**Background**

A builder of linear axes supplies a large packaging-machine manufacturer and meets it each year for price talks. It needs a 400 W AC servo motor that interchanges with the ones that its axes already take, and that arrives ready to run on the drive. It will take 50,000 a year. The maker builds small electric motors.

**Goals**

- 400 W continuous at 3000 rpm, 5000 rpm at most, and 3.82 N m for short peaks.
- An incremental encoder with 2500 lines and an index. After power-up it briefly reports the rotor's commutation position over the same three pairs.
- Shaft loads of 196 N radial at the middle of the shaft end, and 68 N axial either way. Bearing life of 20,000 hours at 3000 rpm.
- Rotor inertia up to 0.35 kg cm², mass up to 1.6 kg.
- A replacement motor needs no encoder adjustment.

**Constraints**

- Mounting face: 60 mm square, pilot 50 h7 and 3 mm high, four 5.5 mm holes on a 70 mm circle, for M5 socket screws put in from behind.
- Shaft end: 14 h6, its tip 30 mm from the mounting face, with a 5 x 5 x 20 mm key and an M4 thread 15 mm deep in its tip.
- At most 120 mm behind the mounting face, and 45 mm from the axis to the top of the lead outlets.
- The drive gives 220 V three-phase, 3 A continuous and 9 A peak; and 5 V at 200 mA for the encoder, with RS-422 inputs.
- Flying leads end in latching plugs of four ways (three phases, earth) and nine ways (5 V, 0 V, three pairs, screen). A tug on a lead must not reach its joints.
- Air up to 40 °C, with the motor on an aluminium plate of 250 x 250 x 6 mm.
- IP65, plugs excepted, with an oil seal on the shaft.
- The maker has no annealing furnace, and no labour to lay windings by hand.

## Design

400 W at 3000 rpm is 400 / 314 = 1.27 N m, and the peak is three times that. The mounting face and shaft end are given, so the work lies in how much motor fits behind a 60 mm square, how the rotor gets into it, and how an optical encoder lives on its hot end.

**A 54 mm stator in a 60 mm square**

The customer's M5 heads need room behind the flange, so I relieve the body's corners by 10 mm and let a round barrel of 30.4 mm radius show in them. That is 4.6 mm from the hole's centre, against 4.25 mm for the head. A stator of 54 mm then leaves about 2.3 mm of housing on the flats towards the rear, since the outside tapers by 0.55° for the casting die, and 2 mm under the power lead's seat.

The bore is 31 mm and the stack 43 mm long. Rated torque asks for a shear stress of 1.27 / (2π × 0.0155² × 0.043) = 20 kPa in the air gap, which strong magnets can give in a closed motor. A larger bore would lower the stress, but inertia grows steeply with radius and the slots would shrink.

An eight-pole motor with distributed coils would run smoothly, but each coil would span about 16 mm at mid-slot, and the crossing ends have to be laid and shaped. I take twelve slots and ten poles, with one coil on each 3.6 mm tooth. A stator of separate teeth would be easier to wind, but brings twelve joints into a ring that must be round against a 0.4 mm air gap. Whole rings work because the coils leave a lane of 1.8 mm for a winding needle of 1.5 mm.

Twelve slots and ten poles cog 60 times a turn, every 6°. Two magnet rows staggered by 3° cancel most of that. The rotor sheets carry the stagger themselves: the poles lie 1.5° off the key tab, and the second pack goes on turned over.

Each coil has 50 turns of 0.53 mm wire, four coils in series to a phase, which gives 1.75 ohms. I expect 2.6 A at rated torque and 7.8 A at peak. At 5000 rpm the back-EMF is 1.27 × 524 / (√3 × 2.6) = 148 V between lines, well under 220 V. The weak side is current density: 2.6 / 0.22 = 12 A/mm². The winding is potted in epoxy and the housing is shrunk onto the stack, so heat has a solid path to the plate, but the winding's temperature has yet to be set against the 155 °C of class F.

At 3000 rpm the stator iron sees 250 Hz, so its sheets are 0.35 mm M270-35A, bought annealed and coated. The rotor sees a nearly steady field and takes plain 1 mm DC01, clinched in the die. With 123 stator sheets a motor, six million a year, a progressive die is the only choice.

The twenty magnets are glued and taped. At 5000 rpm each pulls outward with 0.0034 × 0.0135 × 524² = 13 N, which puts about 6 MPa into the 0.15 mm glass tape. Two aluminium balance rings of 30.4 mm stand 0.1 mm proud of the tape and guard it on its way through the stator.

**Getting the rotor past its own bearing**

The radial load acts 24 mm ahead of the front bearing's centre, and the bearings are 67.5 mm apart. The front one carries 196 × 91.5 / 67.5 = 266 N, the rear one 70 N. With 68 N of pull and 36 N of spring preload, a sealed 6202 sees an equivalent load of about 360 N; at 7.6 kN rating that is roughly 50,000 hours at 3000 rpm.

Its 35 mm outside is larger than the stator's bore. A tube with a separate front flange would let the rotor in anywhere, but adds a sealed joint between the pilot and the stator. I keep the housing in one piece, die-cast in A380 and turned at both ends, and bring the rotor in from the front. A threaded steel ring, M39 x 1, then clamps the bearing and carries the oil seal. A plate with screws loses: between the bearing and the 50 mm pilot there is 7.5 mm, and a 5.5 mm head beside a 1.5 mm O-ring uses nearly all of it.

A shoulder and a circlip hold the bearing on the shaft, so thrust goes into the housing both ways. The rear bearing, a 6000, slides in the rear shield against a wave washer, because aluminium outgrows steel.

The C45 shaft is turned, then ground on its seats. Bending at the front bearing is 196 × 24 = 4.7 N m, or 14 MPa on 15 mm, so the standard shaft end and the bearings set its diameters.

The housing is heated to 150 °C to take the stator. It grows about 0.15 mm against 0.08 mm of interference, and still grips by about 0.04 mm with both at 95 °C.

**29 µm lines behind a hot motor**

At 11.6 mm radius, 2500 lines lie 29 µm apart. Light within 1° of parallel blurs them by 7 µm across a 0.2 mm gap, so the gap must stay put. A disc fixed straight to the shaft is the shorter design, but over 80 mm and 75 K the housing outgrows the shaft by 80 × 10e-6 × 75 = 0.06 mm, nearly a third of the gap. So the encoder gets its own aluminium body and two 6700 bearings. Its hub sits on the shaft's 8 mm tail, and a sprung tether stops the body turning while letting it move along the axis. The detector lies in a milled pocket that sets its gap.

The hub ends in an 8 mm hexagon above the circuit board. At the factory, direct current holds the rotor on a pole, the hub is turned until the index comes, and its M3 screw is tightened. A replacement motor then needs no setting.

**Water, leads and earth**

The cast shield has a spigot each way with an O-ring squeezed by about 23%. Behind it the cover is glass-filled nylon, moulded with its outlet seat. Four M2.5 screws hold the shield and four M3 the cover, one of each to a side; in the lobes M2.5 leaves 1.65 mm of metal round its hole.

Both leads leave through small moulded caps on top. In each, a brass ferrule crimped on the jacket lies behind a fork, so a tug stops there, and a rubber grommet seals the jacket. The three phase cores pass through a bush on the power cap's gasket to a four-layer connection ring, soldered to the coils' pins and buried in the resin. The earth core goes in a slack loop to a lug on bare metal, and is the last to go taut. The wall under this cap is only 2 to 2.8 mm, so the M2 cap screws have about six threads and the earth screw about four. Whether they bear the tightening torque stays open, and must be worked out before release; threadlocker and a spring washer only keep the earth screw from loosening.

**Assembly and service**

The stator is wound, joined and shrunk in; then the cores go through the gasket and the resin is poured. The shield follows. The magnetised rotor is guided at both ends as it enters, or it would snap to the bore. Retainer, power cap, encoder, cover and encoder cap close the motor. The encoder can be changed from behind, but must be phased again. The winding can't be repaired.

**Against the brief**

- Mounting face, shaft end, key and thread: met (pilot 50 x 3, four 5.5 holes on 70, tip at 30, key 5 x 5 x 20, M4 x 15). The shaft has its 14 mm over the last 25.5 mm; the first 4.5 mm ahead of the face belong to the seal's 15 mm journal and its cone.
- Length behind the face: 105.5 mm of 120, met. Outlets: 29 + 1.2 + 9.6 = 39.8 mm from the axis, of 45, met.
- Mass: about 1.3 kg of 1.6 (stator 0.45, rotor 0.4, housing, shield and cover 0.3, the rest 0.15), met. Inertia: about 0.29 kg cm² of 0.35 (magnets 0.12, core 0.09, the rest 0.08), met.
- 400 W continuous: to be tested. I estimate 65 W of loss, the housing at 95 °C and the encoder at 105 °C. Its parts are good for 120 °C. The thinnest thermal margin is at the nitrile seals, which are usually rated for 100 °C. The oil seal's lip runs hotter than the housing, so it and the encoder's seals must change to FKM before release. The nine ways leave none for a temperature sensor, so the drive must guard the winding by its current.
- 5000 rpm: voltage and magnets allow it; to be tested. Peak of 3.82 N m at 7.8 A: to be tested.
- Drive currents of 2.6 and 7.8 A: within 3 and 9 A by estimate, to be tested with the torque. Saturation of the teeth at the peak has to be calculated first.
- Shaft loads: met; with a notch factor of three and the peak torque the shaft sees about 55 MPa, against some 250 MPa for C45 in fatigue. Bearing life: 50,000 hours by load rating, against the 20,000 asked; the grease isn't chosen yet, and its life at 95 to 105 °C is to be worked out and tested.
- Encoder: 2500 lines, index and commutation tracks, met. The RS-422 drivers and the logic that shares the three pairs aren't in the model yet, and must go on the board; until then 150 mA of 200 at 5 V is an estimate. Replacement without adjustment: met.
- Latching plugs of four and nine ways, and the oil seal: met.
- IP65 without the plugs, and the tug on the leads: to be tested.
- No annealing and no hand-laid winding: met.

design.py (build123d, millimetres) builds the pieces and their assembly, and ends with product, the parts list, where each made piece names the folder of its shop programs. Its other words: bodies: what moves as one, the first standing still; joins: how the copies of a body hold; joints: a tree, each at 0 in the pose drawn; flexible: thin and springy; cables: drawn only; order: each copy with the way it comes from, and how far; show: about six seconds of the product at work; stands: false if it is held, hung or bolted down; mounted: what a wall, door or bench holds; in_place: wound, tied or threaded where it sits; yearly: how many are made in a year; spec: the ratings, loads, sizes and flows of such a product; drives: what moves each axis; tools: tool points with their payload; tolerances: datums, sizes and fits that matter, by piece. Part 1 of 3:

FILE: design.py
"""AC servo motor: 60 mm flange, 400 W, 220 V, 3000 rpm, with oil seal and 2500-line encoder.

Pieces on the motor's axis are built with z along the shaft, towards its tip, and y up.
Stations (*_Z) are measured from the flange face and are negative towards the rear.
"""
import math

from build123d import *


# ---- Body
FRAME = 60
AXIS_HEIGHT = FRAME / 2
FLANGE_T, FLANGE_R = 6, 2.5
HOUSING_L, SHIELD_T, COVER_L = 77.5, 5.5, 22.5
SHIELD_Z = -HOUSING_L
COVER_Z = SHIELD_Z - SHIELD_T
REAR_Z = COVER_Z - COVER_L
RELIEF, BARREL_R, LOBE_R, ROOT_R = 10, 30.4, 1.6, 1
DRAFT = 0.55  # degrees, one taper from the flange to the rear
LEAD_IN, SEAM = 0.4, 0.3

# ---- Mounting face and shaft end of the 60 mm servo frame: pilot 50 h7, PCD 70, shaft 14 h6 x 30, key DIN 6885
PILOT_D, PILOT_H = 50, 3
BOLT_PCD, BOLT_D = 70, 5.5
SHAFT_D, SHAFT_OUT = 14, 30  # the standard length, which couplings and gearboxes expect
KEY_W, KEY_L, KEYWAY_W, KEYWAY_DEPTH = 5, 20, 4.98, 3  # keyway 5 P9, a tight fit
TIP_THREAD, TIP_THREAD_L = 4, 15

# ---- Fits, on the diameter
BEARING_GRIP = 0.004  # journals k5; with the bore's own tolerance it takes 6 um of the bearings' C3 play, which is 8 um and more
PRESS, SLIP, GLUE_GAP = 0.04, 0.04, 0.03
SHRINK, CORE_GRIP = 0.08, 0.03  # on the punched stacks; 100 K hotter, the housing has grown 0.05 more than the stator
MOULDED_PLAY = 0.2
PITCH = {2: 0.4, 2.5: 0.45, 3: 0.5, 4: 0.7}
CLEAR = {2: 2.4, 2.5: 2.9, 3: 3.4}

# ---- Bearings (bore, outside, width), seal and retainer
FRONT_BEARING, REAR_BEARING, ENCODER_BEARING = (15, 35, 11), (10, 26, 8), (10, 15, 4)
FRONT_BEARING_Z, REAR_BEARING_Z = -14.5, -80.5  # their rear faces
SEAL_D, SEAL_W, SEAL_GRIP = 22, 4, 0.2
RETAINER_D, RETAINER_PITCH = 39, 1
RETAINER_Z = FRONT_BEARING_Z + FRONT_BEARING[2]
RETAINER_H = PILOT_H - RETAINER_Z
SPANNER_R, SPANNER_D, SPANNER_DEPTH, SPANNER_ANGLE = 13, 2, 2.5, 60
THREAD_END_Z, SEAT_MOUTH_Z = -2, -4
FRONT_GLAND = 1.2  # an O-ring behind the retainer shuts the way along its thread
SHOULDER_D, HUB_D, HUB_END_Z, WALL_Z = 31, 42.5, -16, -5  # front bearing hub
HUB_END_D, HUB_BEVEL_L = 35.5, 2  # its bevel keeps 1.5 from the coil ends
CORE_DRAFT, HUB_DRAFT, CAST_STOCK, CAST_COVE = 0.7, 3, 0.5, 0.5
CLIP_GROOVE_D, CLIP_GROOVE_W, CLIP_T = 14.3, 1.1, 1  # DIN 471 for 15 mm
WAVES, WAVE_GAP, WAVE_T, WAVE_PRELOAD = 4, 1, 0.25, 0.6  # 36 N, and 21 N at the least

# ---- Stator: 12 slots
SLOTS, STATOR_D, STATOR_BORE = 12, 54, 31
SHEET_T, SHEETS = 0.35, 123
STACK_L, STACK_MIDDLE_Z = SHEET_T * SHEETS, -43
STACK_FRONT_Z, STACK_REAR_Z = STACK_MIDDLE_Z + STACK_L / 2, STACK_MIDDLE_Z - STACK_L / 2
HALF_SLOT = 180 / SLOTS
STATOR_TURN = -HALF_SLOT  # a slot lies on top, so that the lead's cores come in between two teeth's pins
TOOTH_W, TIP_Y, YOKE_Y, SLOT_MOUTH, SLOT_R = 3.6, 16.5, 24, 2.6, 0.4
PEG_R, PEG_D, PEG_H, PEGS = 25.3, 1, 1.5, 3
PEG_HOLE_D = PEG_D + MOULDED_PLAY
WELD_GROOVE_R, WELDS = 0.6, 6
LINER_T, LINER_OUT, LINER_FLAP, FLAP_GAP = 0.2, 2, 3, 0.1  # from wire to iron it is 2.2 round the liner's ends, and over 4 round its flaps
INSULATOR_D, INSULATOR_FLOOR, INSULATOR_H, CHEEK_W, CHEEK_H, POST_W = 51.8, 2.4, 5.7, 6, 4.1, 1.8
PIN_D, PIN_L, PIN_DEPTH, PIN_GRIP, PIN_X = 0.6, 5, 1.8, 0.01, 2.6
PIN_BOSS_D, END_INSULATOR_D = 4 * PIN_D, 52.5  # each pin stands in a boss of its own, two diameters from every edge
PIN_Y = YOKE_Y + PIN_BOSS_D / 2
GATE_FLAT_Y, GATE_W, GATE_T, VESTIGE_H = 25.4, 3, 1, 0.6  # the insulators' gates lie more than their vestige's height inside the housing's bore
WIRE_D, ENAMELLED_D, COIL_BEND_R = 0.53, 0.585, 0.6
LAYER_TURNS = (12, 12, 11, 8, 5, 2)  # they leave a lane of 1.8 between two coils, for a needle of 1.5
COIL_W, COIL_L = TOOTH_W + 2 * LINER_T, STACK_L + 2 * INSULATOR_FLOOR
COIL_TOP_Y = YOKE_Y - LINER_T - 0.05
RING_D, RING_BORE, RING_T = 53, 33, 1
RING_Z = STACK_REAR_Z - INSULATOR_H - RING_T
PHASE_PAD_R, PHASE_PAD_ANGLES, PHASE_HOLE_D, PIN_HOLE_D = 18.6, (106, 90, 74), 1.2, 0.8
RESIN_COVER = 2.1  # over the connection ring

# ---- Rotor: 10 poles in two staggered rows
POLES, STAGGER = 10, 3
CORE_SHEET_T, PACK_SHEETS = 1, 22
PACK_L = CORE_SHEET_T * PACK_SHEETS
CORE_FRONT_Z, CORE_REAR_Z = STACK_MIDDLE_Z + PACK_L, STACK_MIDDLE_Z - PACK_L
CORE_D, CORE_BORE, RIB_W, RIB_H = 23.9, 16, 0.8, 0.5
CORE_KEYWAY_W, CORE_KEYWAY_DEPTH, CORE_TAB_H = 4, 1.2, 1
KNURL_PITCH, KNURL_DEPTH = 0.5, 0.1  # straight, DIN 82 RAA, under the core and both balance rings: its crests rise to 16.2, and bite 0.1 and more into the widest punched bore
KNURL_RUN_OUT = 1  # before the shaft's collar
INTERLOCKS, INTERLOCK_R, INTERLOCK_D, INTERLOCK_H, INTERLOCK_PLAY = 5, 10, 1.5, 0.5, 0.3
INTERLOCK_GRIP = 0.02  # the die that forms a peg is so much wider than the punch that forms its pit
MAGNET_T, MAGNET_EDGE, MAGNET_ARC = 3, 2.6, 31.5
MAGNET_L = PACK_L - 0.5  # it still fits a pack of strip that is 0.02 thin
WRAP_T = 0.15  # leaves an air gap of 0.4
BALANCE_D, BALANCE_T = 30.4, 3  # wider than the wrap, which they guard on the way through the stator
COLLAR_D, NECK_D, TAIL_D = 19, 13, 8
JOURNAL_Z, TAIL_END_Z, TAIL_THREAD_L = 4.5, -92.5, 10

# ---- Rear shield and cover
SHIELD_SCREW, COVER_SCREW = (-16.1, 26), (-26.2, 14.2)  # each four times round the axis
SHIELD_THREAD, SHIELD_THREAD_L = 2.5, 8  # the largest size that leaves half a diameter of the lobe round its hole
SPIGOT_H, SPIGOT_BORE = 4, 49
ORING_BORE, ORING_CORD, GROOVE_D, GROOVE_W = 51.5, 1.5, 51.7, 2
COVER_GROOVE_D, COVER_BORE_BAND = GROOVE_D + MOULDED_PLAY, 0.25  # the cover's bore is wider than the housing's, and so is the groove under it
REAR_HUB_D, REAR_HUB_H, TAIL_HOLE_D = 31, 5.5, 16
COVER_WALL, COVER_EDGE_R, COVER_COVE = 2, 0.5, 2.5
NOTCH_AT, NOTCH_D, NOTCH_L = (-16.5, 26.3), 5.9, 4.5
HEAD_SEAT_D, HEAD_SEAT_L, HEAD_SLOT_W = 6, 2.4, 3
COVER_RIB_W, COVER_RIB_Y, TAPPING_PILOT, TAPPING_DEPTH = 4.4, 20.2, 1.75, 7.8

# ---- Outlet caps: x along the motor, z up from the gasket
CAP_H, CAP_WALL, CAP_DRAFT, CAP_R, CAP_EDGE_R = 9.6, 1.3, 1, 1.2, 0.6
CAP_RECESS_D, CAP_RECESS_H, CAP_BOSS_D, CAP_COLUMN_D = 5.2, 2, 7, 5
GASKET_T, GASKET_FITTED = 1.5, 1.2
CAP_FOOT_W, CAP_FOOT_Y = 2, 0.9  # a foot beside each screw stands on the seat and sets the gasket's squeeze
SEAL_WASHER = (2.2, 5, 0.3)
SEAT_PLAY, MILLED_R = 0.3, 1.6
OUTLET_H, GROMMET_WALL, GROMMET_LIP = 4.5, 1, 0.8
# Cord anchorage: a ferrule is crimped on the jacket and lies behind a fork in the cap, between two cheeks; x runs outward from the outlet
FORK_X, FORK_T, FORK_W, FORK_Z = -3.1, 1.2, 16, 2.4
FERRULE_L, FERRULE_WALL, FERRULE_GRIP = 3, 0.9, 0.4
FERRULE_X = FORK_X - FORK_T
JACKET_X = FERRULE_X - FERRULE_L - 1.5  # the jacket ends behind the ferrule, which no core can touch
SEAT_Y = 29
POWER_CAP, POWER_CAP_Z = (19.6, 17.2), -66.2
POWER_SCREWS = [(-2, 6.3), (-2, -6.3)]
LEAD_SLOT, LEAD_SLOT_X, BUSH_L, BUSH_GRIP, CORE_PITCH = (8.8, 3.2), -5.8, 2, 0.1, 2.2
EARTH_AT, EARTH_THREAD, LUG_TURN, LUG_D, LUG_T, WASHER_T = (3.3, 4.4), 2.5, 235, 5.2, 0.5, 0.6  # under the power cap
LUG_BARREL_X, LUG_BARREL_L, LUG_BARREL_D = 3.3, 3, 2.4
EARTH_WINDOW, EARTH_WINDOW_X = (9.8, 14.6, 1.5), 1.4  # in the gasket
ENCODER_CAP, ENCODER_CAP_Z, ENCODER_CAP_BEVEL = (13.6, 18), -98.5, 5.6
ENCODER_SCREWS = [(-3.8, 6.3), (3.8, -6.3)]
WINDOW_D, WINDOW_X = 6.5, -1
POWER_LEAD_D, ENCODER_LEAD_D, CORE_WIRE_D, SIGNAL_WIRE_D = 4.9, 3.9, 1.5, 0.7

# ---- Encoder; its own z = 0 is the rear face of its body, and runs towards the rear cover
ENCODER_Z = -93.5
ENCODER_D, ENCODER_FLANGE_T, ENCODER_NECK_D, ENCODER_LIP, ENCODER_LIP_D = 38, 3.5, 19, 0.8, 13.6
PRELOAD_GAP = 0.3  # between the bearings, so that a weight on the collar takes out their play while the glue sets
ENCODER_L = ENCODER_LIP + 2 * ENCODER_BEARING[2] + PRELOAD_GAP
REBATE_D, REBATE_H = 36, 1
PAD_W, PAD_H, PAD_COVE = 4.6, 0.8, 1.5  # the tether lies on two pads only, so that its ring can flex both ways
HUB_COLLAR_D, HUB_COLLAR_L, HUB_STEP_D, HUB_NOSE_Z, HUB_SOCKET_D = 11.6, 1.4, 14, 9.2, 6.2
HUB_HEX, HUB_HEX_Z = 8, 7  # it stands above the board: an 8 mm box spanner turns and holds the hub while the key goes through it to the screw
# Lines are 29 um apart at the track; light that is parallel within 1 degree blurs them by 7 um across the gap
DISC_D, DISC_T, DISC_Z, DISC_GAP, TRACK_R, SPACER_T = 27, 1, 1, 0.2, 11.6, 1
DETECTOR, DETECTOR_R, DETECTOR_FIELD = (6, 5, 1.2), 1.2, (1.9, 3.1)  # the field lies inside the lens's beam of 4.2
DETECTOR_Z = DISC_Z - DISC_GAP - DETECTOR[2]
CAN_D, CAN_L, CAN_RIM_D, CAN_RIM_T, LENS_D, LENS_H, EMITTER_PITCH = 4.7, 4, 5.4, 0.4, 4.4, 1.1, 2.54  # TO-46
BARREL_D, BARREL_Z = 6.4, 7.5
EMITTER_PADS, EMITTER_HOLE_D = [(-4.7, side * EMITTER_PITCH / 2 - TRACK_R) for side in (1, -1)], 0.7
HOLDER_H, HOLDER_WALL, ROOF_Z, ROOF_T, ROOF_HOLE_D = 5.5, 1.4, 3, 1.2, 16
HOLDER_SCREW_R, HOLDER_COLUMN_D = 16.2, 4.4
FLEX_W, FLEX_T, FLEX_ANGLE, TAIL_SOCKET, TAIL_SOCKET_R = 4.5, 0.2, -45, (4.4, 9.4, 2), 14.6
BOARD_T, BOARD_HOLE_D = 1, 10.6
SOCKET, SOCKET_Y, SOCKET_WAYS = (11, 4.3, 2.9), 15, 9
TETHER_T, TETHER_D, TETHER_W, TETHER_BEND_R, TETHER_TOE_R = 0.3, 31, 10, 1.2, 2.5
TETHER_ANGLE = 135  # its feet lie a quarter turn from the detector's tail, which leaves a free way to their screws
TETHER_LEG_X, TETHER_TOE_X, TETHER_SCREW_R, TETHER_FOOT_R, TETHER_SLOT_L = 16.5, 23.8, 13, 21.3, 6.5
TETHER_H = COVER_Z - ENCODER_Z - ENCODER_FLANGE_T - PAD_H

# ---- Plugs and ties
POWER_PLUG, POWER_PLUG_AT, POWER_PLUG_TURN = (8.5, 8.6, 4), (-3.6, -42), -33  # body length, side, pitch
ENCODER_PLUG_AT, ENCODER_PLUG_TURN, ENCODER_PLUG_H = (30, 30.6), 8, 14
SLEEVE_L, SLEEVE_WALL = 15, 0.4
TIE_W, TIE_T, TIE_TAIL = 2.5, 0.7, 6  # the stock 2.5 mm tie
TIE_Z = COVER_Z - 1.6

UP = (Align.CENTER, Align.CENTER, Align.MIN)
DOWN = (Align.CENTER, Align.CENTER, Align.MAX)


def slope(degrees):
    return math.tan(math.radians(degrees))


def polar(r, degrees):
    return r * math.cos(math.radians(degrees)), r * math.sin(math.radians(degrees))


def turned(point, degrees):
    return polar(math.hypot(*point), math.degrees(math.atan2(point[1], point[0])) + degrees)


def four(point):
    return [turned(point, 90 * k) for k in range(4)]


def section(points):
    """A half section, from (diameter, z) points, to revolve about z."""
    with BuildSketch(Plane.XZ) as sketch:
        Polygon(*[(d / 2, z) for d, z in points], align=None)
    return sketch.sketch


def ring_profile(bore, outside, length, edge):
    return [(bore + 2 * edge, 0), (outside - 2 * edge, 0), (outside, edge), (outside, length - edge), (outside - 2 * edge, length),
            (bore + 2 * edge, length), (bore, length - edge), (bore, edge)]


def drilled(thread, length):
    """Depth of the tap drill's full diameter under a blind thread."""
    return length + 2.5 * PITCH[thread]


def tapped_hole(thread, length):
    """Half section of a blind tapped hole, from z = 0 down, with the drill's point."""
    core, depth = thread - PITCH[thread], drilled(thread, length)
    return [(0, 0), (thread, 0), (thread, -length), (core, -length), (core, -depth), (0, -depth - 0.3 * core)]


def body_outline(z):
    """The body's section at station z: a square with relieved corners, in which the barrel shows."""
    lean = -z * slope(DRAFT)
    side, reach = FRAME - 2 * lean, FRAME / 2 - RELIEF - lean
    with BuildSketch() as sketch:
        Rectangle(side, 2 * reach)
        Rectangle(2 * reach, side)
        Circle(BARREL_R - lean)
        Rectangle(side, side, mode=Mode.INTERSECT)
        fillet([v for v in sketch.vertices() if math.hypot(v.X, v.Y) > BARREL_R + 1], LOBE_R - lean)
        fillet([v for v in sketch.vertices() if abs(math.hypot(v.X, v.Y) - BARREL_R + lean) < 0.01 and min(abs(v.X), abs(v.Y)) > reach - 0.01], ROOT_R + lean)
    return sketch.sketch


def body_shell(z, length):
    """The drafted outside of the body from station z rearward, with its front face on z = 0."""
    with BuildPart() as part:
        extrude(mirror(body_outline(z), Plane.XY, mode=Mode.PRIVATE), amount=length, dir=(0, 0, -1), taper=DRAFT)
    return part.part


def seat_plane(y, z):
    """A cap's seat on top of the body: x along the motor, z up."""
    return Plane((0, y, z), x_dir=(0, 0, 1), z_dir=(0, 1, 0))


# ---------------------------------------------------------------- Housing, shield and cover
def cast_bore(z):
    return STATOR_D - CAST_STOCK - 2 * (z - SHIELD_Z) * slope(CORE_DRAFT)


HUB_ROOT_D = HUB_D + 2 * (WALL_Z - HUB_END_Z) * slope(HUB_DRAFT)
FRONT_POCKET = [(HUB_END_D, HUB_END_Z), (HUB_D, HUB_END_Z + HUB_BEVEL_L), (HUB_ROOT_D, WALL_Z - 1), (HUB_ROOT_D + 2, WALL_Z),
                (cast_bore(WALL_Z) - 2, WALL_Z), (cast_bore(WALL_Z - 1), WALL_Z - 1), (cast_bore(STACK_FRONT_Z), STACK_FRONT_Z)]
PILOT = [(PILOT_D - 0.01, 0), (PILOT_D - 0.01, PILOT_H - LEAD_IN), (PILOT_D - 2 * LEAD_IN, PILOT_H)]
BEARING_SEAT = [(FRONT_BEARING[1] + 2 * LEAD_IN, SEAT_MOUTH_Z), (FRONT_BEARING[1], SEAT_MOUTH_Z - LEAD_IN), (FRONT_BEARING[1], FRONT_BEARING_Z),
                (SHOULDER_D + 2 * LEAD_IN, FRONT_BEARING_Z), (SHOULDER_D, FRONT_BEARING_Z - LEAD_IN), (SHOULDER_D, HUB_END_Z)]
STATOR_SEAT = [(STATOR_D, STACK_FRONT_Z), (STATOR_D, SHIELD_Z + 0.9), (STATOR_D + 0.6, SHIELD_Z)]
THREAD_RELIEF_D = RETAINER_D + 0.3


def housing_outside(length=HOUSING_L):
    with BuildPart() as part:
        add(body_shell(0, length))
        with BuildSketch(Plane.XY.rotated((180, 0, 0))):
            RectangleRounded(FRAME, FRAME, FLANGE_R)
        extrude(amount=FLANGE_T, taper=DRAFT)
    return part.part


def make_housing():
    with BuildPart() as part:
        add(housing_outside())
        chamfer(part.faces().sort_by(Axis.Z)[0].edges(), SEAM)
        revolve(section([(0, 0), *PILOT, (0, PILOT_H)]), Axis.Z)
        revolve(section([(0, PILOT_H), (RETAINER_D, PILOT_H), (RETAINER_D, THREAD_END_Z), (THREAD_RELIEF_D, THREAD_END_Z), (THREAD_RELIEF_D, SEAT_MOUTH_Z),
                         *BEARING_SEAT, *FRONT_POCKET, *STATOR_SEAT, (0, SHIELD_Z)]), Axis.Z, mode=Mode.SUBTRACT)
        with PolarLocations(BOLT_PCD / 2, 4, 45):
            Cylinder(BOLT_D / 2, FLANGE_T, align=DOWN, mode=Mode.SUBTRACT)
        hole = revolve(section(tapped_hole(SHIELD_THREAD, SHIELD_THREAD_L)), Axis.Z, mode=Mode.PRIVATE)
        with Locations(*[(x, y, SHIELD_Z) for x, y in four(SHIELD_SCREW)]):
            add(hole, rotation=(180, 0, 0), mode=Mode.SUBTRACT)
        # Milled seat of the power cap, with the lead's slot, two M2 holes and the earth screw's hole
        seat = seat_plane(SEAT_Y, POWER_CAP_Z)
        with BuildSketch(seat):
            RectangleRounded(POWER_CAP[0] + 2 * SEAT_PLAY, POWER_CAP[1] + 2 * SEAT_PLAY, MILLED_R)
        extrude(amount=2, mode=Mode.SUBTRACT)
        with BuildSketch(seat):
            with Locations((LEAD_SLOT_X, 0)):
                SlotOverall(*LEAD_SLOT, rotation=90)
            with Locations(*POWER_SCREWS):
                Circle(1)
            with Locations(EARTH_AT):
                Circle(EARTH_THREAD / 2)
        extrude(amount=-4, mode=Mode.SUBTRACT)
    return part.part


SPIGOT_D = STATOR_D - SLIP
SPIGOT_DRAFT = 2 * SPIGOT_H * slope(HUB_DRAFT)
SPIGOT_INSIDE = [(SPIGOT_BORE + SPIGOT_DRAFT, SPIGOT_H), (SPIGOT_BORE, CAST_COVE), (SPIGOT_BORE - 2 * CAST_COVE, 0)]
GROOVE_Z = (SPIGOT_H - GROOVE_W) / 2
REAR_HUB_ROOT_D = REAR_HUB_D + 2 * REAR_HUB_H * slope(HUB_DRAFT)
REAR_HUB = [(REAR_HUB_ROOT_D + 2 * CAST_COVE, 0), (REAR_HUB_ROOT_D, CAST_COVE), (REAR_HUB_D, REAR_HUB_H)]
WAVE_Z = REAR_BEARING_Z - WAVE_GAP
REAR_SEAT_D = REAR_BEARING[1] + 0.02
REAR_SEAT = [(REAR_SEAT_D + 2 * LEAD_IN, REAR_HUB_H), (REAR_SEAT_D, REAR_HUB_H - LEAD_IN), (REAR_SEAT_D, WAVE_Z - SHIELD_Z),
             (TAIL_HOLE_D, WAVE_Z - SHIELD_Z), (TAIL_HOLE_D, -SHIELD_T)]
TETHER_FEET = [polar(TETHER_FOOT_R, TETHER_ANGLE + turn) for turn in (0, 180)]


def spigot_profile(groove_d):
    return [(SPIGOT_D, 0), (SPIGOT_D, GROOVE_Z), (groove_d, GROOVE_Z), (groove_d, GROOVE_Z + GROOVE_W), (SPIGOT_D, GROOVE_Z + GROOVE_W),
            (SPIGOT_D, SPIGOT_H - LEAD_IN), (SPIGOT_D - 2 * LEAD_IN, SPIGOT_H), *SPIGOT_INSIDE]


def make_rear_shield():
    with BuildPart() as part:
        add(body_shell(SHIELD_Z, SHIELD_T))
        revolve(section(spigot_profile(GROOVE_D)), Axis.Z)
        revolve(section([(d, -SHIELD_T - z) for d, z in spigot_profile(COVER_GROOVE_D)]), Axis.Z)
        revolve(section([(0, 0), *REAR_HUB, (0, REAR_HUB_H)]), Axis.Z)
        revolve(section([(0, REAR_HUB_H), *REAR_SEAT, (0, -SHIELD_T)]), Axis.Z, mode=Mode.SUBTRACT)
        with BuildSketch():
            with Locations(*four(SHIELD_SCREW)):
                Circle(CLEAR[SHIELD_THREAD] / 2)
            with Locations(*four(COVER_SCREW)):
                Circle(3 / 2)
            with Locations(*TETHER_FEET):
                Circle(2.5 / 2)
        extrude(amount=-SHIELD_T, mode=Mode.SUBTRACT)
    return part.part


COVER_DEPTH = COVER_L - COVER_WALL
COVER_SEAT = seat_plane(SEAT_Y, ENCODER_CAP_Z - COVER_Z)


def cover_room():
    """The inside of the cover, with the two ribs that take the cap's screws."""
    mouth = STATOR_D + MOULDED_PLAY
    inner = mouth - 2 * (COVER_DEPTH - COVER_COVE) * slope(DRAFT)
    with BuildPart() as part:
        revolve(section([(0, 0), (mouth + 0.5, 0), (mouth, -0.7), (inner, COVER_COVE - COVER_DEPTH),
                         (inner - 2 * COVER_COVE, -COVER_DEPTH), (0, -COVER_DEPTH)]), Axis.Z)
        for along, across in ENCODER_SCREWS:
            with BuildSketch(Plane.XY.offset(-COVER_DEPTH)):
                with Locations((across, COVER_RIB_Y)):
                    RectangleRounded(COVER_RIB_W, 10, 1, align=(Align.CENTER, Align.MIN))
            extrude(amount=COVER_SEAT.origin.Z + along + COVER_RIB_W / 2 + COVER_DEPTH, taper=DRAFT, mode=Mode.SUBTRACT)
    return part.part


def cover_front_cores():
    """One lobe's notch over the head of a shield screw, and the blind hole that lightens the lobe."""
    with BuildPart() as part:
        with BuildSketch(Plane.XY.offset(-NOTCH_L)):
            with Locations((NOTCH_AT[0] + NOTCH_D / 2, NOTCH_AT[1] - NOTCH_D / 2)):
                RectangleRounded(10, 10, NOTCH_D / 2 - 0.05, align=(Align.MAX, Align.MIN))
        extrude(amount=NOTCH_L, taper=-DRAFT)
        with Locations((NOTCH_AT[0] + 0.7, NOTCH_AT[1] - 0.3, -NOTCH_L)):
            Cone(1.5, 1.7, COVER_DEPTH - NOTCH_L, align=DOWN)
    return part.part


def cover_head_seat():
    """One lobe's seat for the head of a cover screw; it breaks out through the side."""
    with BuildPart() as part:
        with BuildSketch(Plane.XY.offset(-COVER_L)):
            with Locations(COVER_SCREW):
                Circle(HEAD_SEAT_D / 2)
                Rectangle(5, HEAD_SLOT_W, align=(Align.MAX, Align.CENTER))
        extrude(amount=HEAD_SEAT_L)
    return part.part


def cover_outlet():
    """The encoder cap's flat seat, the lead's window and the screws' pilot holes."""
    with BuildPart() as part:
        with BuildSketch(COVER_SEAT):
            with Locations((ENCODER_CAP[0] / 2 + SEAT_PLAY, 0)):
                RectangleRounded(ENCODER_CAP[0] + 4, ENCODER_CAP[1] + 2 * SEAT_PLAY, CAP_R, align=(Align.MAX, Align.CENTER))
        extrude(amount=2)
        with Locations(COVER_SEAT):
            with Locations((WINDOW_X, 0)):
                Cone(WINDOW_D / 2 - 0.1, WINDOW_D / 2, 6, align=DOWN)
            with Locations(*ENCODER_SCREWS):
                Cone(TAPPING_PILOT / 2 - 0.05, TAPPING_PILOT / 2, TAPPING_DEPTH, align=DOWN)
    return part.part


def make_rear_cover():
    room, notch, head_seat, outlet = cover_room(), cover_front_cores(), cover_head_seat(), cover_outlet()
    with BuildPart() as part:
        add(body_shell(COVER_Z, COVER_L))
        fillet(part.faces().sort_by(Axis.Z)[0].edges(), COVER_EDGE_R)
        add(room, mode=Mode.SUBTRACT)
        with PolarLocations(0, 4):
            add(notch, mode=Mode.SUBTRACT)
            add(head_seat, mode=Mode.SUBTRACT)
        with Locations(*four(COVER_SCREW)):
            Cone(1.6, 1.8, COVER_L - HEAD_SEAT_L, align=DOWN, mode=Mode.SUBTRACT)
        add(outlet, mode=Mode.SUBTRACT)
    return part.part


NOSE_H = SEAT_MOUTH_Z + FRONT_GLAND - RETAINER_Z
RETAINER_OUTSIDE = [(FRONT_BEARING[1] - 0.6, 0), (FRONT_BEARING[1] - 0.6, NOSE_H), (RETAINER_D - 1.4, NOSE_H), (RETAINER_D, NOSE_H + 0.7),
                    (RETAINER_D, RETAINER_H - 0.6), (RETAINER_D - 1.2, RETAINER_H)]
RETAINER_SEAT = [(SEAL_D + 2 * LEAD_IN, RETAINER_H), (SEAL_D, RETAINER_H - LEAD_IN), (SEAL_D, RETAINER_H - SEAL_W), (COLLAR_D, RETAINER_H - SEAL_W)]
RETAINER_RECESS = [(COLLAR_D, CLIP_T + 0.5), (SHOULDER_D, CLIP_T + 0.5), (SHOULDER_D, 0)]


def make_bearing_retainer():
    with BuildPart() as part:
        revolve(section(RETAINER_OUTSIDE + RETAINER_SEAT + RETAINER_RECESS), Axis.Z)
        with Locations((0, 0, RETAINER_H)), PolarLocations(SPANNER_R, 2, SPANNER_ANGLE):
            Cylinder(SPANNER_D / 2, SPANNER_DEPTH, align=DOWN, mode=Mode.SUBTRACT)
    return part.part


# ---------------------------------------------------------------- Outlet caps
POWER_OUTLET = Location((POWER_CAP[0] / 2, 0, 0))
ENCODER_OUTLET = Location(((ENCODER_CAP[0] - ENCODER_CAP_BEVEL) / 2, (ENCODER_CAP[1] - ENCODER_CAP_BEVEL) / 2, 0), 45)


def cap_outline(size, bevel=0, inset=0):
    x, y = size[0] / 2 - inset, size[1] / 2 - inset
    cut = bevel - inset * (2 - math.sqrt(2))
    with BuildSketch() as sketch:
        Polygon((-x, -y), (x, -y), *([(x, y - cut), (x - cut, y)] if bevel else [(x, y)]), (-x, y), align=None)
        fillet(sketch.vertices(), 0.6 if inset else CAP_R)
    return sketch.sketch


def arch(width, top=None):
    """The outlet's shape, round over the lead and open below, on the plane of the cap's wall."""
    with BuildSketch(Plane.YZ) as sketch:
        with Locations((0, OUTLET_H)):
            Circle(width / 2)
        foot = width / 2 + OUTLET_H * slope(CAP_DRAFT)
        Polygon((-foot, 0), (foot, 0), (width / 2, OUTLET_H), (-width / 2, OUTLET_H), align=None)
        if top:
            Rectangle(2 * width, 2 * top, mode=Mode.INTERSECT)
    return sketch.sketch


def ferrule_width(lead_d):
    return lead_d - FERRULE_GRIP + 2 * FERRULE_WALL


def anchorage(lead_d):
    """The fork and the two cheeks that hang from a cap's roof, and the room that they leave for the lead and its ferrule."""
    half = (ferrule_width(lead_d) + MOULDED_PLAY) / 2
    foot, roof = half + OUTLET_H * slope(CAP_DRAFT), CAP_H - CAP_WALL
    fork = Pos(FORK_X + 0.2) * arch(lead_d + 0.1)
    with BuildPart() as walls:
        with BuildSketch(Plane.XY.offset(FORK_Z)):
            with Locations((FORK_X - 0.1, 0)):
                Rectangle(FORK_T - 0.1, FORK_W, align=(Align.MAX, Align.CENTER))
                Rectangle(FORK_T + FERRULE_L - 0.4, 2 * half + 2.2, align=(Align.MAX, Align.CENTER))
        extrude(amount=CAP_H - FORK_Z, taper=-DRAFT)
    with BuildPart() as room:
        extrude(fork, amount=FORK_T + 0.4, dir=(-1, 0, 0))
        with BuildSketch(Plane.YZ.offset(FERRULE_X)):
            Trapezoid(2 * foot, roof, 90 - CAP_DRAFT, align=(Align.CENTER, Align.MIN))
        extrude(amount=-FERRULE_L - 0.6)
    return walls.part, room.part


def cap_room(size, bevel, screws, outlet, lead_d):
    """The inside of a cap, between its screw columns, with the anchorage and the arch for the grommet."""
    outline, doorway = cap_outline(size, bevel, CAP_WALL), outlet * arch(lead_d + 2 * GROMMET_WALL)
    walls, way_through = (outlet * solid for solid in anchorage(lead_d))
    with BuildPart() as part:
        extrude(outline, amount=CAP_H - CAP_WALL, taper=CAP_DRAFT)
        for d, z in ((CAP_COLUMN_D, 0), (CAP_BOSS_D, CAP_H - CAP_RECESS_H - CAP_WALL)):
            for x, y in screws:
                with BuildSketch(Plane.XY.offset(z)):
                    with Locations(recess_place(bevel, x, y, d)):
                        RectangleRounded(12 if bevel else d, 12, d / 2 - 0.05, align=(Align.MIN, Align.MIN))
                extrude(amount=CAP_H, taper=-CAP_DRAFT, mode=Mode.SUBTRACT)
        add(walls, mode=Mode.SUBTRACT)
        add(way_through)
        extrude(doorway, amount=CAP_WALL + 0.5, dir=-outlet.x_axis.direction)
    return part.part


def recess_place(bevel, x, y, d):
    """The inner corner of a screw's column or recess, which opens to the cap's side or corner."""
    return Location((x, y), 0 if y > 0 else 180) * Location((0, 0), (90 if bevel else 0)) * Location((-d / 2, -d / 2))


def outer_feet(play=0):
    """The encoder cap's feet, outside its screws and its gasket; these screws' holes are blind. Each foot ends with its screw, which leaves the gasket a land as wide as the wall."""
    with BuildSketch() as sketch:
        with Locations(*[Location((x, y), 0 if y > 0 else 180) * Pos(CAP_FOOT_W / 2 + play, CAP_FOOT_Y - play) for x, y in ENCODER_SCREWS]):
            Rectangle(12, 4, align=(Align.MAX, Align.MIN))
    return sketch.sketch


def inner_feet(play=0):
    """The power cap's feet; the gasket runs outside them and the screws, whose holes go through the housing's wall."""
    with BuildSketch() as sketch:
        with Locations(*POWER_SCREWS):
            Circle(CAP_COLUMN_D / 2 - 0.1 + play)
        Rectangle(POWER_CAP[0], 2 * (POWER_SCREWS[0][1] + CAP_FOOT_Y + play - 0.1), mode=Mode.INTERSECT)
    return sketch.sketch


def outlet_cap(size, bevel, screws, outlet, lead_d, feet):
    outline, room = cap_outline(size, bevel), cap_room(size, bevel, screws, outlet, lead_d)
    with BuildPart() as part:
        extrude(outline, amount=CAP_H, taper=CAP_DRAFT)
        fillet(part.faces().sort_by(Axis.Z)[-1].edges(), CAP_EDGE_R)
        add(room, mode=Mode.SUBTRACT)
        with BuildSketch(Plane.XY.offset(CAP_H - CAP_RECESS_H)):
            with Locations(*[recess_place(bevel, x, y, CAP_RECESS_D) for x, y in screws]):
                RectangleRounded(12 if bevel else CAP_RECESS_D, 12, CAP_RECESS_D / 2 - 0.05, align=(Align.MIN, Align.MIN))
        extrude(amount=CAP_RECESS_H, mode=Mode.SUBTRACT)
        with BuildSketch():
            add(outline)
            add(feet, mode=Mode.INTERSECT)
            with Locations(*screws):
                Circle(CLEAR[2] / 2 + 0.08, mode=Mode.SUBTRACT)
        extrude(amount=-GASKET_FITTED)
        with Locations(*screws):
            Cone(CLEAR[2] / 2 + 0.08, CLEAR[2] / 2, CAP_H - CAP_RECESS_H, align=UP, mode=Mode.SUBTRACT)
    return part.part


POWER_CAP_FORM = (POWER_CAP, 0, POWER_SCREWS, POWER_OUTLET, POWER_LEAD_D)
ENCODER_CAP_FORM = (ENCODER_CAP, ENCODER_CAP_BEVEL, ENCODER_SCREWS, ENCODER_OUTLET, ENCODER_LEAD_D)


def make_power_cap():
    return outlet_cap(*POWER_CAP_FORM, inner_feet())


def make_encoder_cap():
    return outlet_cap(*ENCODER_CAP_FORM, outer_feet())


CORE_HOLES = [(LEAD_SLOT_X, k * CORE_PITCH) for k in (-1, 0, 1)]


def make_power_gasket():
    """Its bush is tight in the housing's slot and on the three phase cores, and holds the resin back; a window bares the seat for the earth lug."""
    outline, feet = cap_outline(POWER_CAP), inner_feet(MOULDED_PLAY)
    with BuildPart() as part:
        with BuildSketch():
            add(outline)
            add(feet, mode=Mode.SUBTRACT)
            with Locations((EARTH_WINDOW_X, 0)):
                RectangleRounded(*EARTH_WINDOW, mode=Mode.SUBTRACT)
        extrude(amount=GASKET_T)
        with BuildSketch():
            with Locations((LEAD_SLOT_X, 0)):
                SlotOverall(*(size + 2 * BUSH_GRIP for size in LEAD_SLOT), rotation=90)
        extrude(amount=-BUSH_L, taper=CAP_DRAFT)
        with Locations(*CORE_HOLES):
            Cylinder((CORE_WIRE_D - BUSH_GRIP) / 2, 2 * (BUSH_L + GASKET_T), mode=Mode.SUBTRACT)
    return part.part


def make_encoder_gasket():
    """It passes inside the cap's screws and feet."""
    outline, feet = cap_outline(ENCODER_CAP, ENCODER_CAP_BEVEL), outer_feet(MOULDED_PLAY)
    with BuildPart() as part:
        with BuildSketch():
            add(outline)
            add(feet, mode=Mode.SUBTRACT)
            with Locations(*[(x, y + math.copysign(1, y)) for x, y in ENCODER_SCREWS]):
                SlotCenterToCenter(2, CLEAR[2], rotation=90, mode=Mode.SUBTRACT)
            with Locations((WINDOW_X, 0)):
                Circle(WINDOW_D / 2, mode=Mode.SUBTRACT)
        extrude(amount=GASKET_T)
    return part.part


GROMMET_INNER_L, GROMMET_SQUEEZE, GROMMET_GRIP = 1.5, 0.2, 0.3  # together they squeeze its wall by a fifth


def grommet(lead_d):
    """It fills the cap's arch and has a lip on each side of the wall; the cap squeezes it onto the lead."""
    width = lead_d + 2 * GROMMET_WALL
    neck, lip = arch(width + GROMMET_SQUEEZE), arch(width + 1, CAP_H - CAP_WALL)
    with BuildPart() as part:
        extrude(neck, amount=-CAP_WALL - 0.2)
        extrude(lip, amount=GROMMET_LIP)
        extrude(Pos(-CAP_WALL - 0.2) * lip, amount=-GROMMET_INNER_L)
        with Locations(Plane.YZ * Pos(0, OUTLET_H)):
            Cylinder((lead_d - GROMMET_GRIP) / 2, 10, mode=Mode.SUBTRACT)
    return part.part


def make_power_grommet():
    return grommet(POWER_LEAD_D)


def make_encoder_grommet():
    return grommet(ENCODER_LEAD_D)


# ---------------------------------------------------------------- Stator
TOOTH_ANGLES = [2 * HALF_SLOT * k for k in range(SLOTS)]  # from the tooth on the stator's own y axis


def slot_side(inset=0):
    """Corners of one side of a slot that lies on the y axis, from the tooth's tip to the yoke."""
    x = TOOTH_W / 2 + inset
    return [turned(p, HALF_SLOT) for p in ((TIP_Y * slope(HALF_SLOT), TIP_Y + inset), (x, TIP_Y + inset), (x, YOKE_Y - inset))]


def slot_outline(inset=0):
    left = slot_side(inset)
    return [*left, (0, (YOKE_Y - inset) / math.cos(math.radians(HALF_SLOT))), *[(-x, y) for x, y in left[::-1]]]


def slot():
    with BuildSketch() as sketch:
        Polygon(*slot_outline()[-2::-1], align=None)
        fillet(sketch.vertices().sort_by(Axis.Y)[1:], SLOT_R)
        with Locations((0, TIP_Y)):
            Rectangle(SLOT_MOUTH, 6)
    return sketch.sketch


def make_stator_lamination():
    cut = slot()
    with BuildPart() as part:
        with BuildSketch():
            Circle((STATOR_D + SHRINK) / 2)
            Circle(STATOR_BORE / 2, mode=Mode.SUBTRACT)
            with PolarLocations(0, SLOTS, HALF_SLOT):
                add(cut, mode=Mode.SUBTRACT)
            with PolarLocations(PEG_R, PEGS, 90):
                Circle(PEG_HOLE_D / 2, mode=Mode.SUBTRACT)
            with PolarLocations(STATOR_D / 2, WELDS):
                Circle(WELD_GROOVE_R, mode=Mode.SUBTRACT)
        extrude(amount=SHEET_T)
    return part.part


def liner_outline(inset):
    """One face of the liner, from flap to flap."""
    corners, x = slot_outline(inset)[1:-1], -FLAP_GAP / 2 - inset
    root = corners[0][1] + (x - corners[0][0]) * slope(HALF_SLOT)
    flap = [(x, TIP_Y + 0.5 + LINER_FLAP), (x, root)]
    return [*flap, *corners, *[(-x, y) for x, y in flap[::-1]]]


def make_slot_liner():
    """Its flaps stand out of the slot's mouth during winding, and are then tucked in between the two coils: they shut the slot and part the phases."""
    outer, inner = liner_outline(0), liner_outline(LINER_T)
    with BuildPart() as part:
        with BuildSketch() as sketch:
            Polygon(*outer[::-1], *inner, align=None)
            for corners, radius in ((outer, SLOT_R), (inner, SLOT_R - LINER_T)):
                fillet([v for v in sketch.vertices() if any(math.dist((v.X, v.Y), p) < 0.01 for p in corners[1:-1])], radius)
        extrude(amount=STACK_L / 2 + LINER_OUT, both=True)
    return part.part


def insulator_tooth():
    """What stands on one tooth of an insulator: the bed of the coil, its two cheeks, and a post that backs the outer turns and, at the rear, carries the connection ring."""
    bevel = COIL_BEND_R - LINER_T
    with BuildPart() as part:
        with BuildSketch(Plane.XZ.offset(0.4 - TIP_Y)):
            x = TOOTH_W / 2
            Polygon((-x, 0), (x, 0), (x, INSULATOR_FLOOR - bevel), (x - bevel, INSULATOR_FLOOR), (bevel - x, INSULATOR_FLOOR), (-x, INSULATOR_FLOOR - bevel), align=None)
        extrude(amount=TIP_Y - YOKE_Y - 0.8)
        with BuildSketch():
            with Locations((0, TIP_Y)):
                Rectangle(CHEEK_W, TIP_Y - STATOR_BORE / 2 - 0.1, align=(Align.CENTER, Align.MAX))
        extrude(amount=CHEEK_H, taper=DRAFT)
        for width, z, top in ((CHEEK_W, INSULATOR_FLOOR, CHEEK_H), (POST_W, CHEEK_H, INSULATOR_H)):
            with BuildSketch(Plane.XY.offset(z)):
                with Locations((0, YOKE_Y)):
                    Rectangle(width, 1.7, align=(Align.CENTER, Align.MIN))
            extrude(amount=top - z)
    return part.part


PIN_R, PIN_SPREAD = math.hypot(PIN_X, PIN_Y), math.degrees(math.atan2(PIN_X, PIN_Y))


def pin_angles(turn=0):
    return [90 + turn + a + side * PIN_SPREAD for a in TOOTH_ANGLES for side in (-1, 1)]


def insulator(diameter, turn=0):
    """A ring on the yoke, with its twelve teeth and the pegs that locate it on the stack."""
    tooth = insulator_tooth()
    with BuildPart() as part:
        with BuildSketch():
            Circle(diameter / 2)
            RegularPolygon(YOKE_Y, SLOTS, major_radius=False, rotation=HALF_SLOT + turn, mode=Mode.SUBTRACT)
        extrude(amount=INSULATOR_FLOOR)
        with PolarLocations(0, SLOTS, turn):
            add(tooth)
        with PolarLocations(PEG_R, PEGS, 90 + turn):
            Cylinder(PEG_D / 2, PEG_H, align=DOWN)
    return part.part


def make_front_insulator():
    """It passes the housing's shoulder; a flat on its rim sinks the gate."""
    ring = insulator(INSULATOR_D)
    with BuildPart() as part:
        add(ring)
        split(bisect_by=Plane.XZ.offset(GATE_FLAT_Y), keep=Keep.BOTTOM)
    return part.part


def make_end_insulator():
    """At the lead's end of the stack, with a boss for each pin; its gate lies between two teeth, where the bosses stand beyond the rim."""
    ring, r = insulator(END_INSULATOR_D, HALF_SLOT), PIN_BOSS_D / 2
    with BuildPart() as part:
        add(ring)
        with BuildSketch():
            with PolarLocations(0, SLOTS, HALF_SLOT), Locations((-PIN_X, PIN_Y), (PIN_X, PIN_Y)):
                Circle(r)
                Rectangle(PIN_BOSS_D, r, align=(Align.CENTER, Align.MAX))
        extrude(amount=CHEEK_H)
        with Locations(*[(*polar(PIN_R, a), CHEEK_H) for a in pin_angles(HALF_SLOT)]):
            Cylinder((PIN_D - PIN_GRIP) / 2, PIN_DEPTH, align=DOWN, mode=Mode.SUBTRACT)
    return part.part


def make_terminal_pin():
    """A coil's start or end is wrapped on it and dip-soldered; its pointed tip then enters the connection ring."""
    # The knurl on its foot, which cuts its own way into the insulator, is left off
    return plain_ring([(0, 0), (PIN_D - 0.3, 0), (PIN_D, 0.3), (PIN_D, PIN_L - 0.4), (PIN_D - 0.4, PIN_L), (0, PIN_L)])


def coil_steps():
    """(build, height) of the layers that reach equally far from the yoke; each lies in the grooves of the one below."""
    rise = ENAMELLED_D * math.sin(math.radians(60))
    return [(ENAMELLED_D + rise * (sum(n >= turns for n in LAYER_TURNS) - 1), turns * ENAMELLED_D) for turns in sorted(set(LAYER_TURNS))]


def make_coil():
    """Wound about z, from the yoke (z = 0) down the tooth; y lies along the motor."""
    # The turns are drawn as one solid
    with BuildPart() as part:
        for build, height in coil_steps():
            with BuildSketch():
                RectangleRounded(COIL_W + 2 * build, COIL_L + 2 * build, COIL_BEND_R + build)
                RectangleRounded(COIL_W, COIL_L, COIL_BEND_R, mode=Mode.SUBTRACT)
            extrude(amount=-height)
        ends = part.faces().filter_by(Plane.XY).sort_by(Axis.Z)
        fillet([edge for face in (ends[0], ends[-1]) for edge in face.inner_wires()[0].edges()], WIRE_D / 2)
    return part.part


def on_tooth(angle):
    """A coil's place about the middle of the stack."""
    return Rot(Z=angle) * Pos(0, COIL_TOP_Y) * Rot(X=-90)


FRONT_INSULATOR_PLACE, END_INSULATOR_PLACE = Pos(Z=STACK_FRONT_Z) * Rot(Z=STATOR_TURN), Pos(Z=STACK_REAR_Z) * Rot(Y=180)
PIN_ANGLES, PIN_Z = pin_angles(STATOR_TURN), STACK_REAR_Z - CHEEK_H + PIN_DEPTH
PINS, PHASE_PADS = [polar(PIN_R, a) for a in PIN_ANGLES], [polar(PHASE_PAD_R, a) for a in PHASE_PAD_ANGLES]


def make_connection_ring():
    with BuildPart() as part:
        with BuildSketch():
            Circle(RING_D / 2)
            Circle(RING_BORE / 2, mode=Mode.SUBTRACT)
            with Locations(*PINS):
                Circle(PIN_HOLE_D / 2, mode=Mode.SUBTRACT)
            with Locations(*PHASE_PADS):
                Circle(PHASE_HOLE_D / 2, mode=Mode.SUBTRACT)
        extrude(amount=RING_T)
    return part.part


def winding_room():
    """What the coils, the liners and the wrapped pins take up."""
    steps = [(TIP_Y, CHEEK_H)]
    for build, height in coil_steps()[2::-1]:
        steps += [(COIL_TOP_Y - height - 0.1, steps[-1][1]), (COIL_TOP_Y - height - 0.1, INSULATOR_FLOOR + build + 0.05)]
    steps.append((STATOR_D / 2, steps[-1][1]))
    with BuildPart() as part:
        with BuildSketch(Plane.XY.offset(STACK_MIDDLE_Z)):
            RegularPolygon(YOKE_Y, SLOTS, major_radius=False)
            RegularPolygon(TIP_Y, SLOTS, major_radius=False, mode=Mode.SUBTRACT)
        extrude(amount=STACK_L, both=True)
        revolve(section([(TIP_Y, STACK_FRONT_Z + CHEEK_H), *[(2 * r, STACK_FRONT_Z + h) for r, h in steps[1:]], (STATOR_D, RING_Z + RING_T), (TIP_Y, RING_Z + RING_T)]), Axis.Z, mode=Mode.INTERSECT)
        with Locations((0, 0, RING_Z + RING_T)):
            Cylinder(RING_D / 2, INSULATOR_H - CHEEK_H, align=UP)
            Cylinder(RING_BORE / 2 + 1, INSULATOR_H - CHEEK_H, align=UP, mode=Mode.SUBTRACT)
    return part.part


def make_potting():
    """Epoxy, cast under vacuum about a mandrel: round the coil ends, in the slot mouths, and over the ring and all its joints; z = 0 is the flange face."""
    top, bore = RING_Z - RESIN_COVER, STATOR_BORE + 0.1
    insulators = [FRONT_INSULATOR_PLACE * make_front_insulator(), END_INSULATOR_PLACE * make_end_insulator()]
    windings, seat = winding_room(), seat_plane(SEAT_Y, POWER_CAP_Z)
    with BuildPart() as part:
        revolve(section([(bore, STACK_FRONT_Z), (bore, HUB_END_Z), *FRONT_POCKET]), Axis.Z)
        revolve(section([(bore, STACK_REAR_Z), (bore, RING_Z), (bore + 1, RING_Z), (bore + 1, top), (STATOR_D, top), (STATOR_D, STACK_REAR_Z)]), Axis.Z)
        revolve(section([(RING_BORE, RING_Z), (RING_D, RING_Z), (RING_D, RING_Z + RING_T), (RING_BORE, RING_Z + RING_T)]), Axis.Z, mode=Mode.SUBTRACT)
        # The resin also soaks the windings, whose room is left empty here
        add(windings, mode=Mode.SUBTRACT)
        add(insulators, mode=Mode.SUBTRACT)
        with BuildSketch(Plane.XY.offset(STACK_REAR_Z)):
            with PolarLocations(TIP_Y - 0.4, SLOTS):
                Rectangle(0.8, SLOT_MOUTH)
        extrude(amount=STACK_L)
        # The vestiges of the insulators' gates, the pins and the three cores lie in it
        with Locations(FRONT_INSULATOR_PLACE * Pos(0, -GATE_FLAT_Y), END_INSULATOR_PLACE * Pos(0, -END_INSULATOR_D / 2)):
            Box(GATE_W, 2 * VESTIGE_H, GATE_T, align=UP, mode=Mode.SUBTRACT)
        with Locations(*[(x, y, PIN_Z) for x, y in PINS]):
            Cylinder(PIN_HOLE_D / 2, PIN_L, align=DOWN, mode=Mode.SUBTRACT)
        with BuildSketch(Plane.XY.offset(RING_Z)):
            for (_, across), pad in zip(CORE_HOLES, PHASE_PADS):
                with BuildLine():
                    Polyline((across, SEAT_Y), (across, PIN_Y - 1), pad)
                trace(line_width=CORE_WIRE_D + 0.2)
            with Locations(*PHASE_PADS, *[(across, PIN_Y - 1) for _, across in CORE_HOLES]):
                Circle(CORE_WIRE_D / 2 + 0.2)
        extrude(amount=-CORE_WIRE_D - 0.2, mode=Mode.SUBTRACT)
        # Plugs keep the cap's screw holes free; the resin closes them from below
        with BuildSketch(seat):
            with Locations(*POWER_SCREWS):
                Circle(1.1)
        extrude(amount=-3.5, mode=Mode.SUBTRACT)
    return part.part


# ---------------------------------------------------------------- Rotor
JOURNAL_D, REAR_JOURNAL_D = FRONT_BEARING[0] + BEARING_GRIP, REAR_BEARING[0] + BEARING_GRIP
CORE_SEAT_D, TAIL_SEAT_D = CORE_BORE + PRESS, TAIL_D - 0.02
CORE_HOLE_D = CORE_SEAT_D - CORE_GRIP
COLLAR_Z, NECK_Z = CORE_FRONT_Z + BALANCE_T, CORE_REAR_Z - BALANCE_T - 1
KNURL_REAR_Z, KNURL_FRONT_Z = CORE_REAR_Z - BALANCE_T, COLLAR_Z - KNURL_RUN_OUT
REAR_SHOULDER_Z = REAR_BEARING_Z + REAR_BEARING[2]

SHAFT_FRONT = [(SHAFT_D - 1.2, SHAFT_OUT), (SHAFT_D, SHAFT_OUT - 0.6), (SHAFT_D, JOURNAL_Z), (JOURNAL_D, JOURNAL_Z - 1),
               (JOURNAL_D, FRONT_BEARING_Z), (COLLAR_D, FRONT_BEARING_Z), (COLLAR_D, COLLAR_Z)]
SHAFT_REAR = [(TAIL_SEAT_D - 2 * LEAD_IN, TAIL_END_Z), (TAIL_SEAT_D, TAIL_END_Z + LEAD_IN), (TAIL_SEAT_D, WAVE_Z),
              (REAR_JOURNAL_D - 2 * LEAD_IN, WAVE_Z), (REAR_JOURNAL_D, WAVE_Z + LEAD_IN), (REAR_JOURNAL_D, REAR_SHOULDER_Z), (NECK_D, REAR_SHOULDER_Z),
              (NECK_D, NECK_Z), (CORE_SEAT_D - 0.6, NECK_Z), (CORE_SEAT_D, NECK_Z + 0.8), (CORE_SEAT_D, COLLAR_Z)]


def key_outline(width):
    with BuildSketch() as sketch:
        Circle(width / 2)
        Rectangle(KEY_L - KEY_W / 2, width, align=(Align.MIN, Align.CENTER))
    return sketch.sketch


KEY_SEAT = seat_plane(SHAFT_D / 2 - KEYWAY_DEPTH, SHAFT_OUT - KEY_L + KEY_W / 2)


def make_shaft():
    # The knurl on the seat of the core and the balance rings is rolled on the lathe, and not drawn
    keyway = KEY_SEAT * key_outline(KEYWAY_W)
    with BuildPart() as part:
        revolve(section([(0, SHAFT_OUT), *SHAFT_FRONT, *SHAFT_REAR[::-1], (0, TAIL_END_Z)]), Axis.Z)
        revolve(section([(CLIP_GROOVE_D, RETAINER_Z), (COLLAR_D, RETAINER_Z), (COLLAR_D, RETAINER_Z + CLIP_GROOVE_W), (CLIP_GROOVE_D, RETAINER_Z + CLIP_GROOVE_W)]),
                Axis.Z, mode=Mode.SUBTRACT)
        revolve(section([(d, SHAFT_OUT + z) for d, z in tapped_hole(TIP_THREAD, TIP_THREAD_L)]), Axis.Z, mode=Mode.SUBTRACT)
        revolve(section([(d, TAIL_END_Z - z) for d, z in tapped_hole(3, TAIL_THREAD_L)]), Axis.Z, mode=Mode.SUBTRACT)
        extrude(keyway, amount=KEY_W, mode=Mode.SUBTRACT)
        # The keyway that clocks the core's two packs runs out to the rear
        with BuildSketch(seat_plane(CORE_BORE / 2 - CORE_KEYWAY_DEPTH, (CORE_FRONT_Z + NECK_Z) / 2)):
            SlotCenterToCenter(CORE_FRONT_Z - NECK_Z, CORE_KEYWAY_W)
        extrude(amount=CORE_KEYWAY_W, mode=Mode.SUBTRACT)
    return part.part


def make_key():
    outline = key_outline(KEY_W)
    with BuildPart() as part:
        extrude(outline, amount=KEY_W)
        chamfer(part.faces().sort_by(Axis.Z)[-1].edges(), 0.25)
    return part.part


CORE_TAB_W, CORE_TAB_Y = CORE_KEYWAY_W - SLIP, CORE_BORE / 2 - CORE_TAB_H
RIB_ANGLE = 90 + 180 / POLES + STAGGER / 2
INTERLOCK_PLACES = [polar(INTERLOCK_R, 270 + 360 * k / INTERLOCKS) for k in range(INTERLOCKS)]
END_HOLE, END_SLOT = INTERLOCK_PLACES[0], INTERLOCK_PLACES[INTERLOCKS // 2]
END_SLOT_ANGLE = math.degrees(math.atan2(END_SLOT[1] - END_HOLE[1], END_SLOT[0] - END_HOLE[0]))
END_CLEAR_HOLES = [place for place in INTERLOCK_PLACES if place not in (END_HOLE, END_SLOT)]


def rotor_sheet():
    """The poles lie half the stagger off the key tab, so the pack that goes on turned over is staggered against the other."""
    with BuildPart() as part:
        with BuildSketch():
            Circle(CORE_D / 2)
            with PolarLocations(CORE_D / 2, POLES, RIB_ANGLE):
                RectangleRounded(2 * RIB_H, RIB_W, 0.25)
            Circle(CORE_HOLE_D / 2, mode=Mode.SUBTRACT)
            with Locations((0, CORE_TAB_Y)):
                RectangleRounded(CORE_TAB_W, 2, 0.3, align=(Align.CENTER, Align.MIN))
        extrude(amount=CORE_SHEET_T)
    return part.part


def make_rotor_lamination():
    """Half-sheared pegs lock it to the next sheet in the die."""
    sheet = rotor_sheet()
    with BuildPart() as part:
        add(sheet)
        with Locations(*INTERLOCK_PLACES):
            Cylinder((INTERLOCK_D + INTERLOCK_GRIP) / 2, CORE_SHEET_T + INTERLOCK_H, align=UP)
            Cylinder(INTERLOCK_D / 2, INTERLOCK_H, align=UP, mode=Mode.SUBTRACT)
    return part.part


def make_rotor_end_lamination():
    """It ends a pack: a hole and a slot in line with it grip two of the last pegs, and the others have room."""
    sheet = rotor_sheet()
    with BuildPart() as part:
        add(sheet)
        with BuildSketch():
            with Locations(END_HOLE):
                Circle(INTERLOCK_D / 2)
            with Locations(END_SLOT):
                SlotCenterToCenter(INTERLOCK_PLAY, INTERLOCK_D, rotation=END_SLOT_ANGLE)
            with Locations(*END_CLEAR_HOLES):
                Circle((INTERLOCK_D + INTERLOCK_PLAY) / 2)
        extrude(amount=CORE_SHEET_T, mode=Mode.SUBTRACT)
    return part.part


CREST_R = CORE_D / 2 + MAGNET_T
MAGNET_CORNER = polar(CORE_D / 2 + MAGNET_EDGE, 90 - MAGNET_ARC / 2)
LOAF_R = (MAGNET_CORNER[0] ** 2 + (CREST_R - MAGNET_CORNER[1]) ** 2) / (2 * (CREST_R - MAGNET_CORNER[1]))


def make_magnet():
    (x, y), (foot_x, foot_y) = MAGNET_CORNER, polar(CORE_D / 2 + GLUE_GAP / 2, 90 - MAGNET_ARC / 2)
    with BuildPart() as part:
        with BuildSketch():
            with BuildLine():
                ThreePointArc((x, y), (0, CREST_R), (-x, y))
                Line((-x, y), (-foot_x, foot_y))
                ThreePointArc((-foot_x, foot_y), (0, CORE_D / 2 + GLUE_GAP / 2), (foot_x, foot_y))
                Line((foot_x, foot_y), (x, y))
            make_face()
        extrude(amount=MAGNET_L)
    return part.part


def make_rotor_wrap():
    with BuildSketch() as centres:
        RegularPolygon(CREST_R - LOAF_R, POLES, rotation=90)
    with BuildPart() as part:
        with BuildSketch():
            add(offset(centres.sketch, LOAF_R + WRAP_T, mode=Mode.PRIVATE))
            add(offset(centres.sketch, LOAF_R, mode=Mode.PRIVATE), mode=Mode.SUBTRACT)
        extrude(amount=PACK_L)
    return part.part


def plain_ring(profile):
    with BuildPart() as part:
        revolve(section(profile), Axis.Z)
    return part.part


BALANCE_RING = ring_profile(CORE_BORE, BALANCE_D, BALANCE_T, LEAD_IN)


def make_balance_ring():
    return plain_ring(BALANCE_RING)


# ---------------------------------------------------------------- Encoder
ENCODER_SEAT_D = ENCODER_BEARING[1] + GLUE_GAP
ENCODER_BODY_OUTSIDE = [(ENCODER_NECK_D - 0.6, -ENCODER_L), (ENCODER_NECK_D, 0.3 - ENCODER_L), (ENCODER_NECK_D, -ENCODER_FLANGE_T), (ENCODER_D, -ENCODER_FLANGE_T),
                        (ENCODER_D, -REBATE_H), (REBATE_D - MOULDED_PLAY, -REBATE_H), (REBATE_D - MOULDED_PLAY, -0.3), (REBATE_D - 0.8, 0)]
ENCODER_BODY_BORE = [(ENCODER_LIP_D, 0), (ENCODER_LIP_D, -ENCODER_LIP), (ENCODER_SEAT_D, -ENCODER_LIP), (ENCODER_SEAT_D, 0.3 - ENCODER_L), (ENCODER_SEAT_D + 0.6, -ENCODER_L)]
HOLDER_SCREWS = [(HOLDER_SCREW_R, 0), (-HOLDER_SCREW_R, 0)]
TETHER_SCREWS = [polar(TETHER_SCREW_R, TETHER_ANGLE + turn) for turn in (0, 180)]


DETECTOR_POCKET = (DETECTOR[0] + SLIP, DETECTOR[1] + SLIP, DETECTOR_R - 0.1)
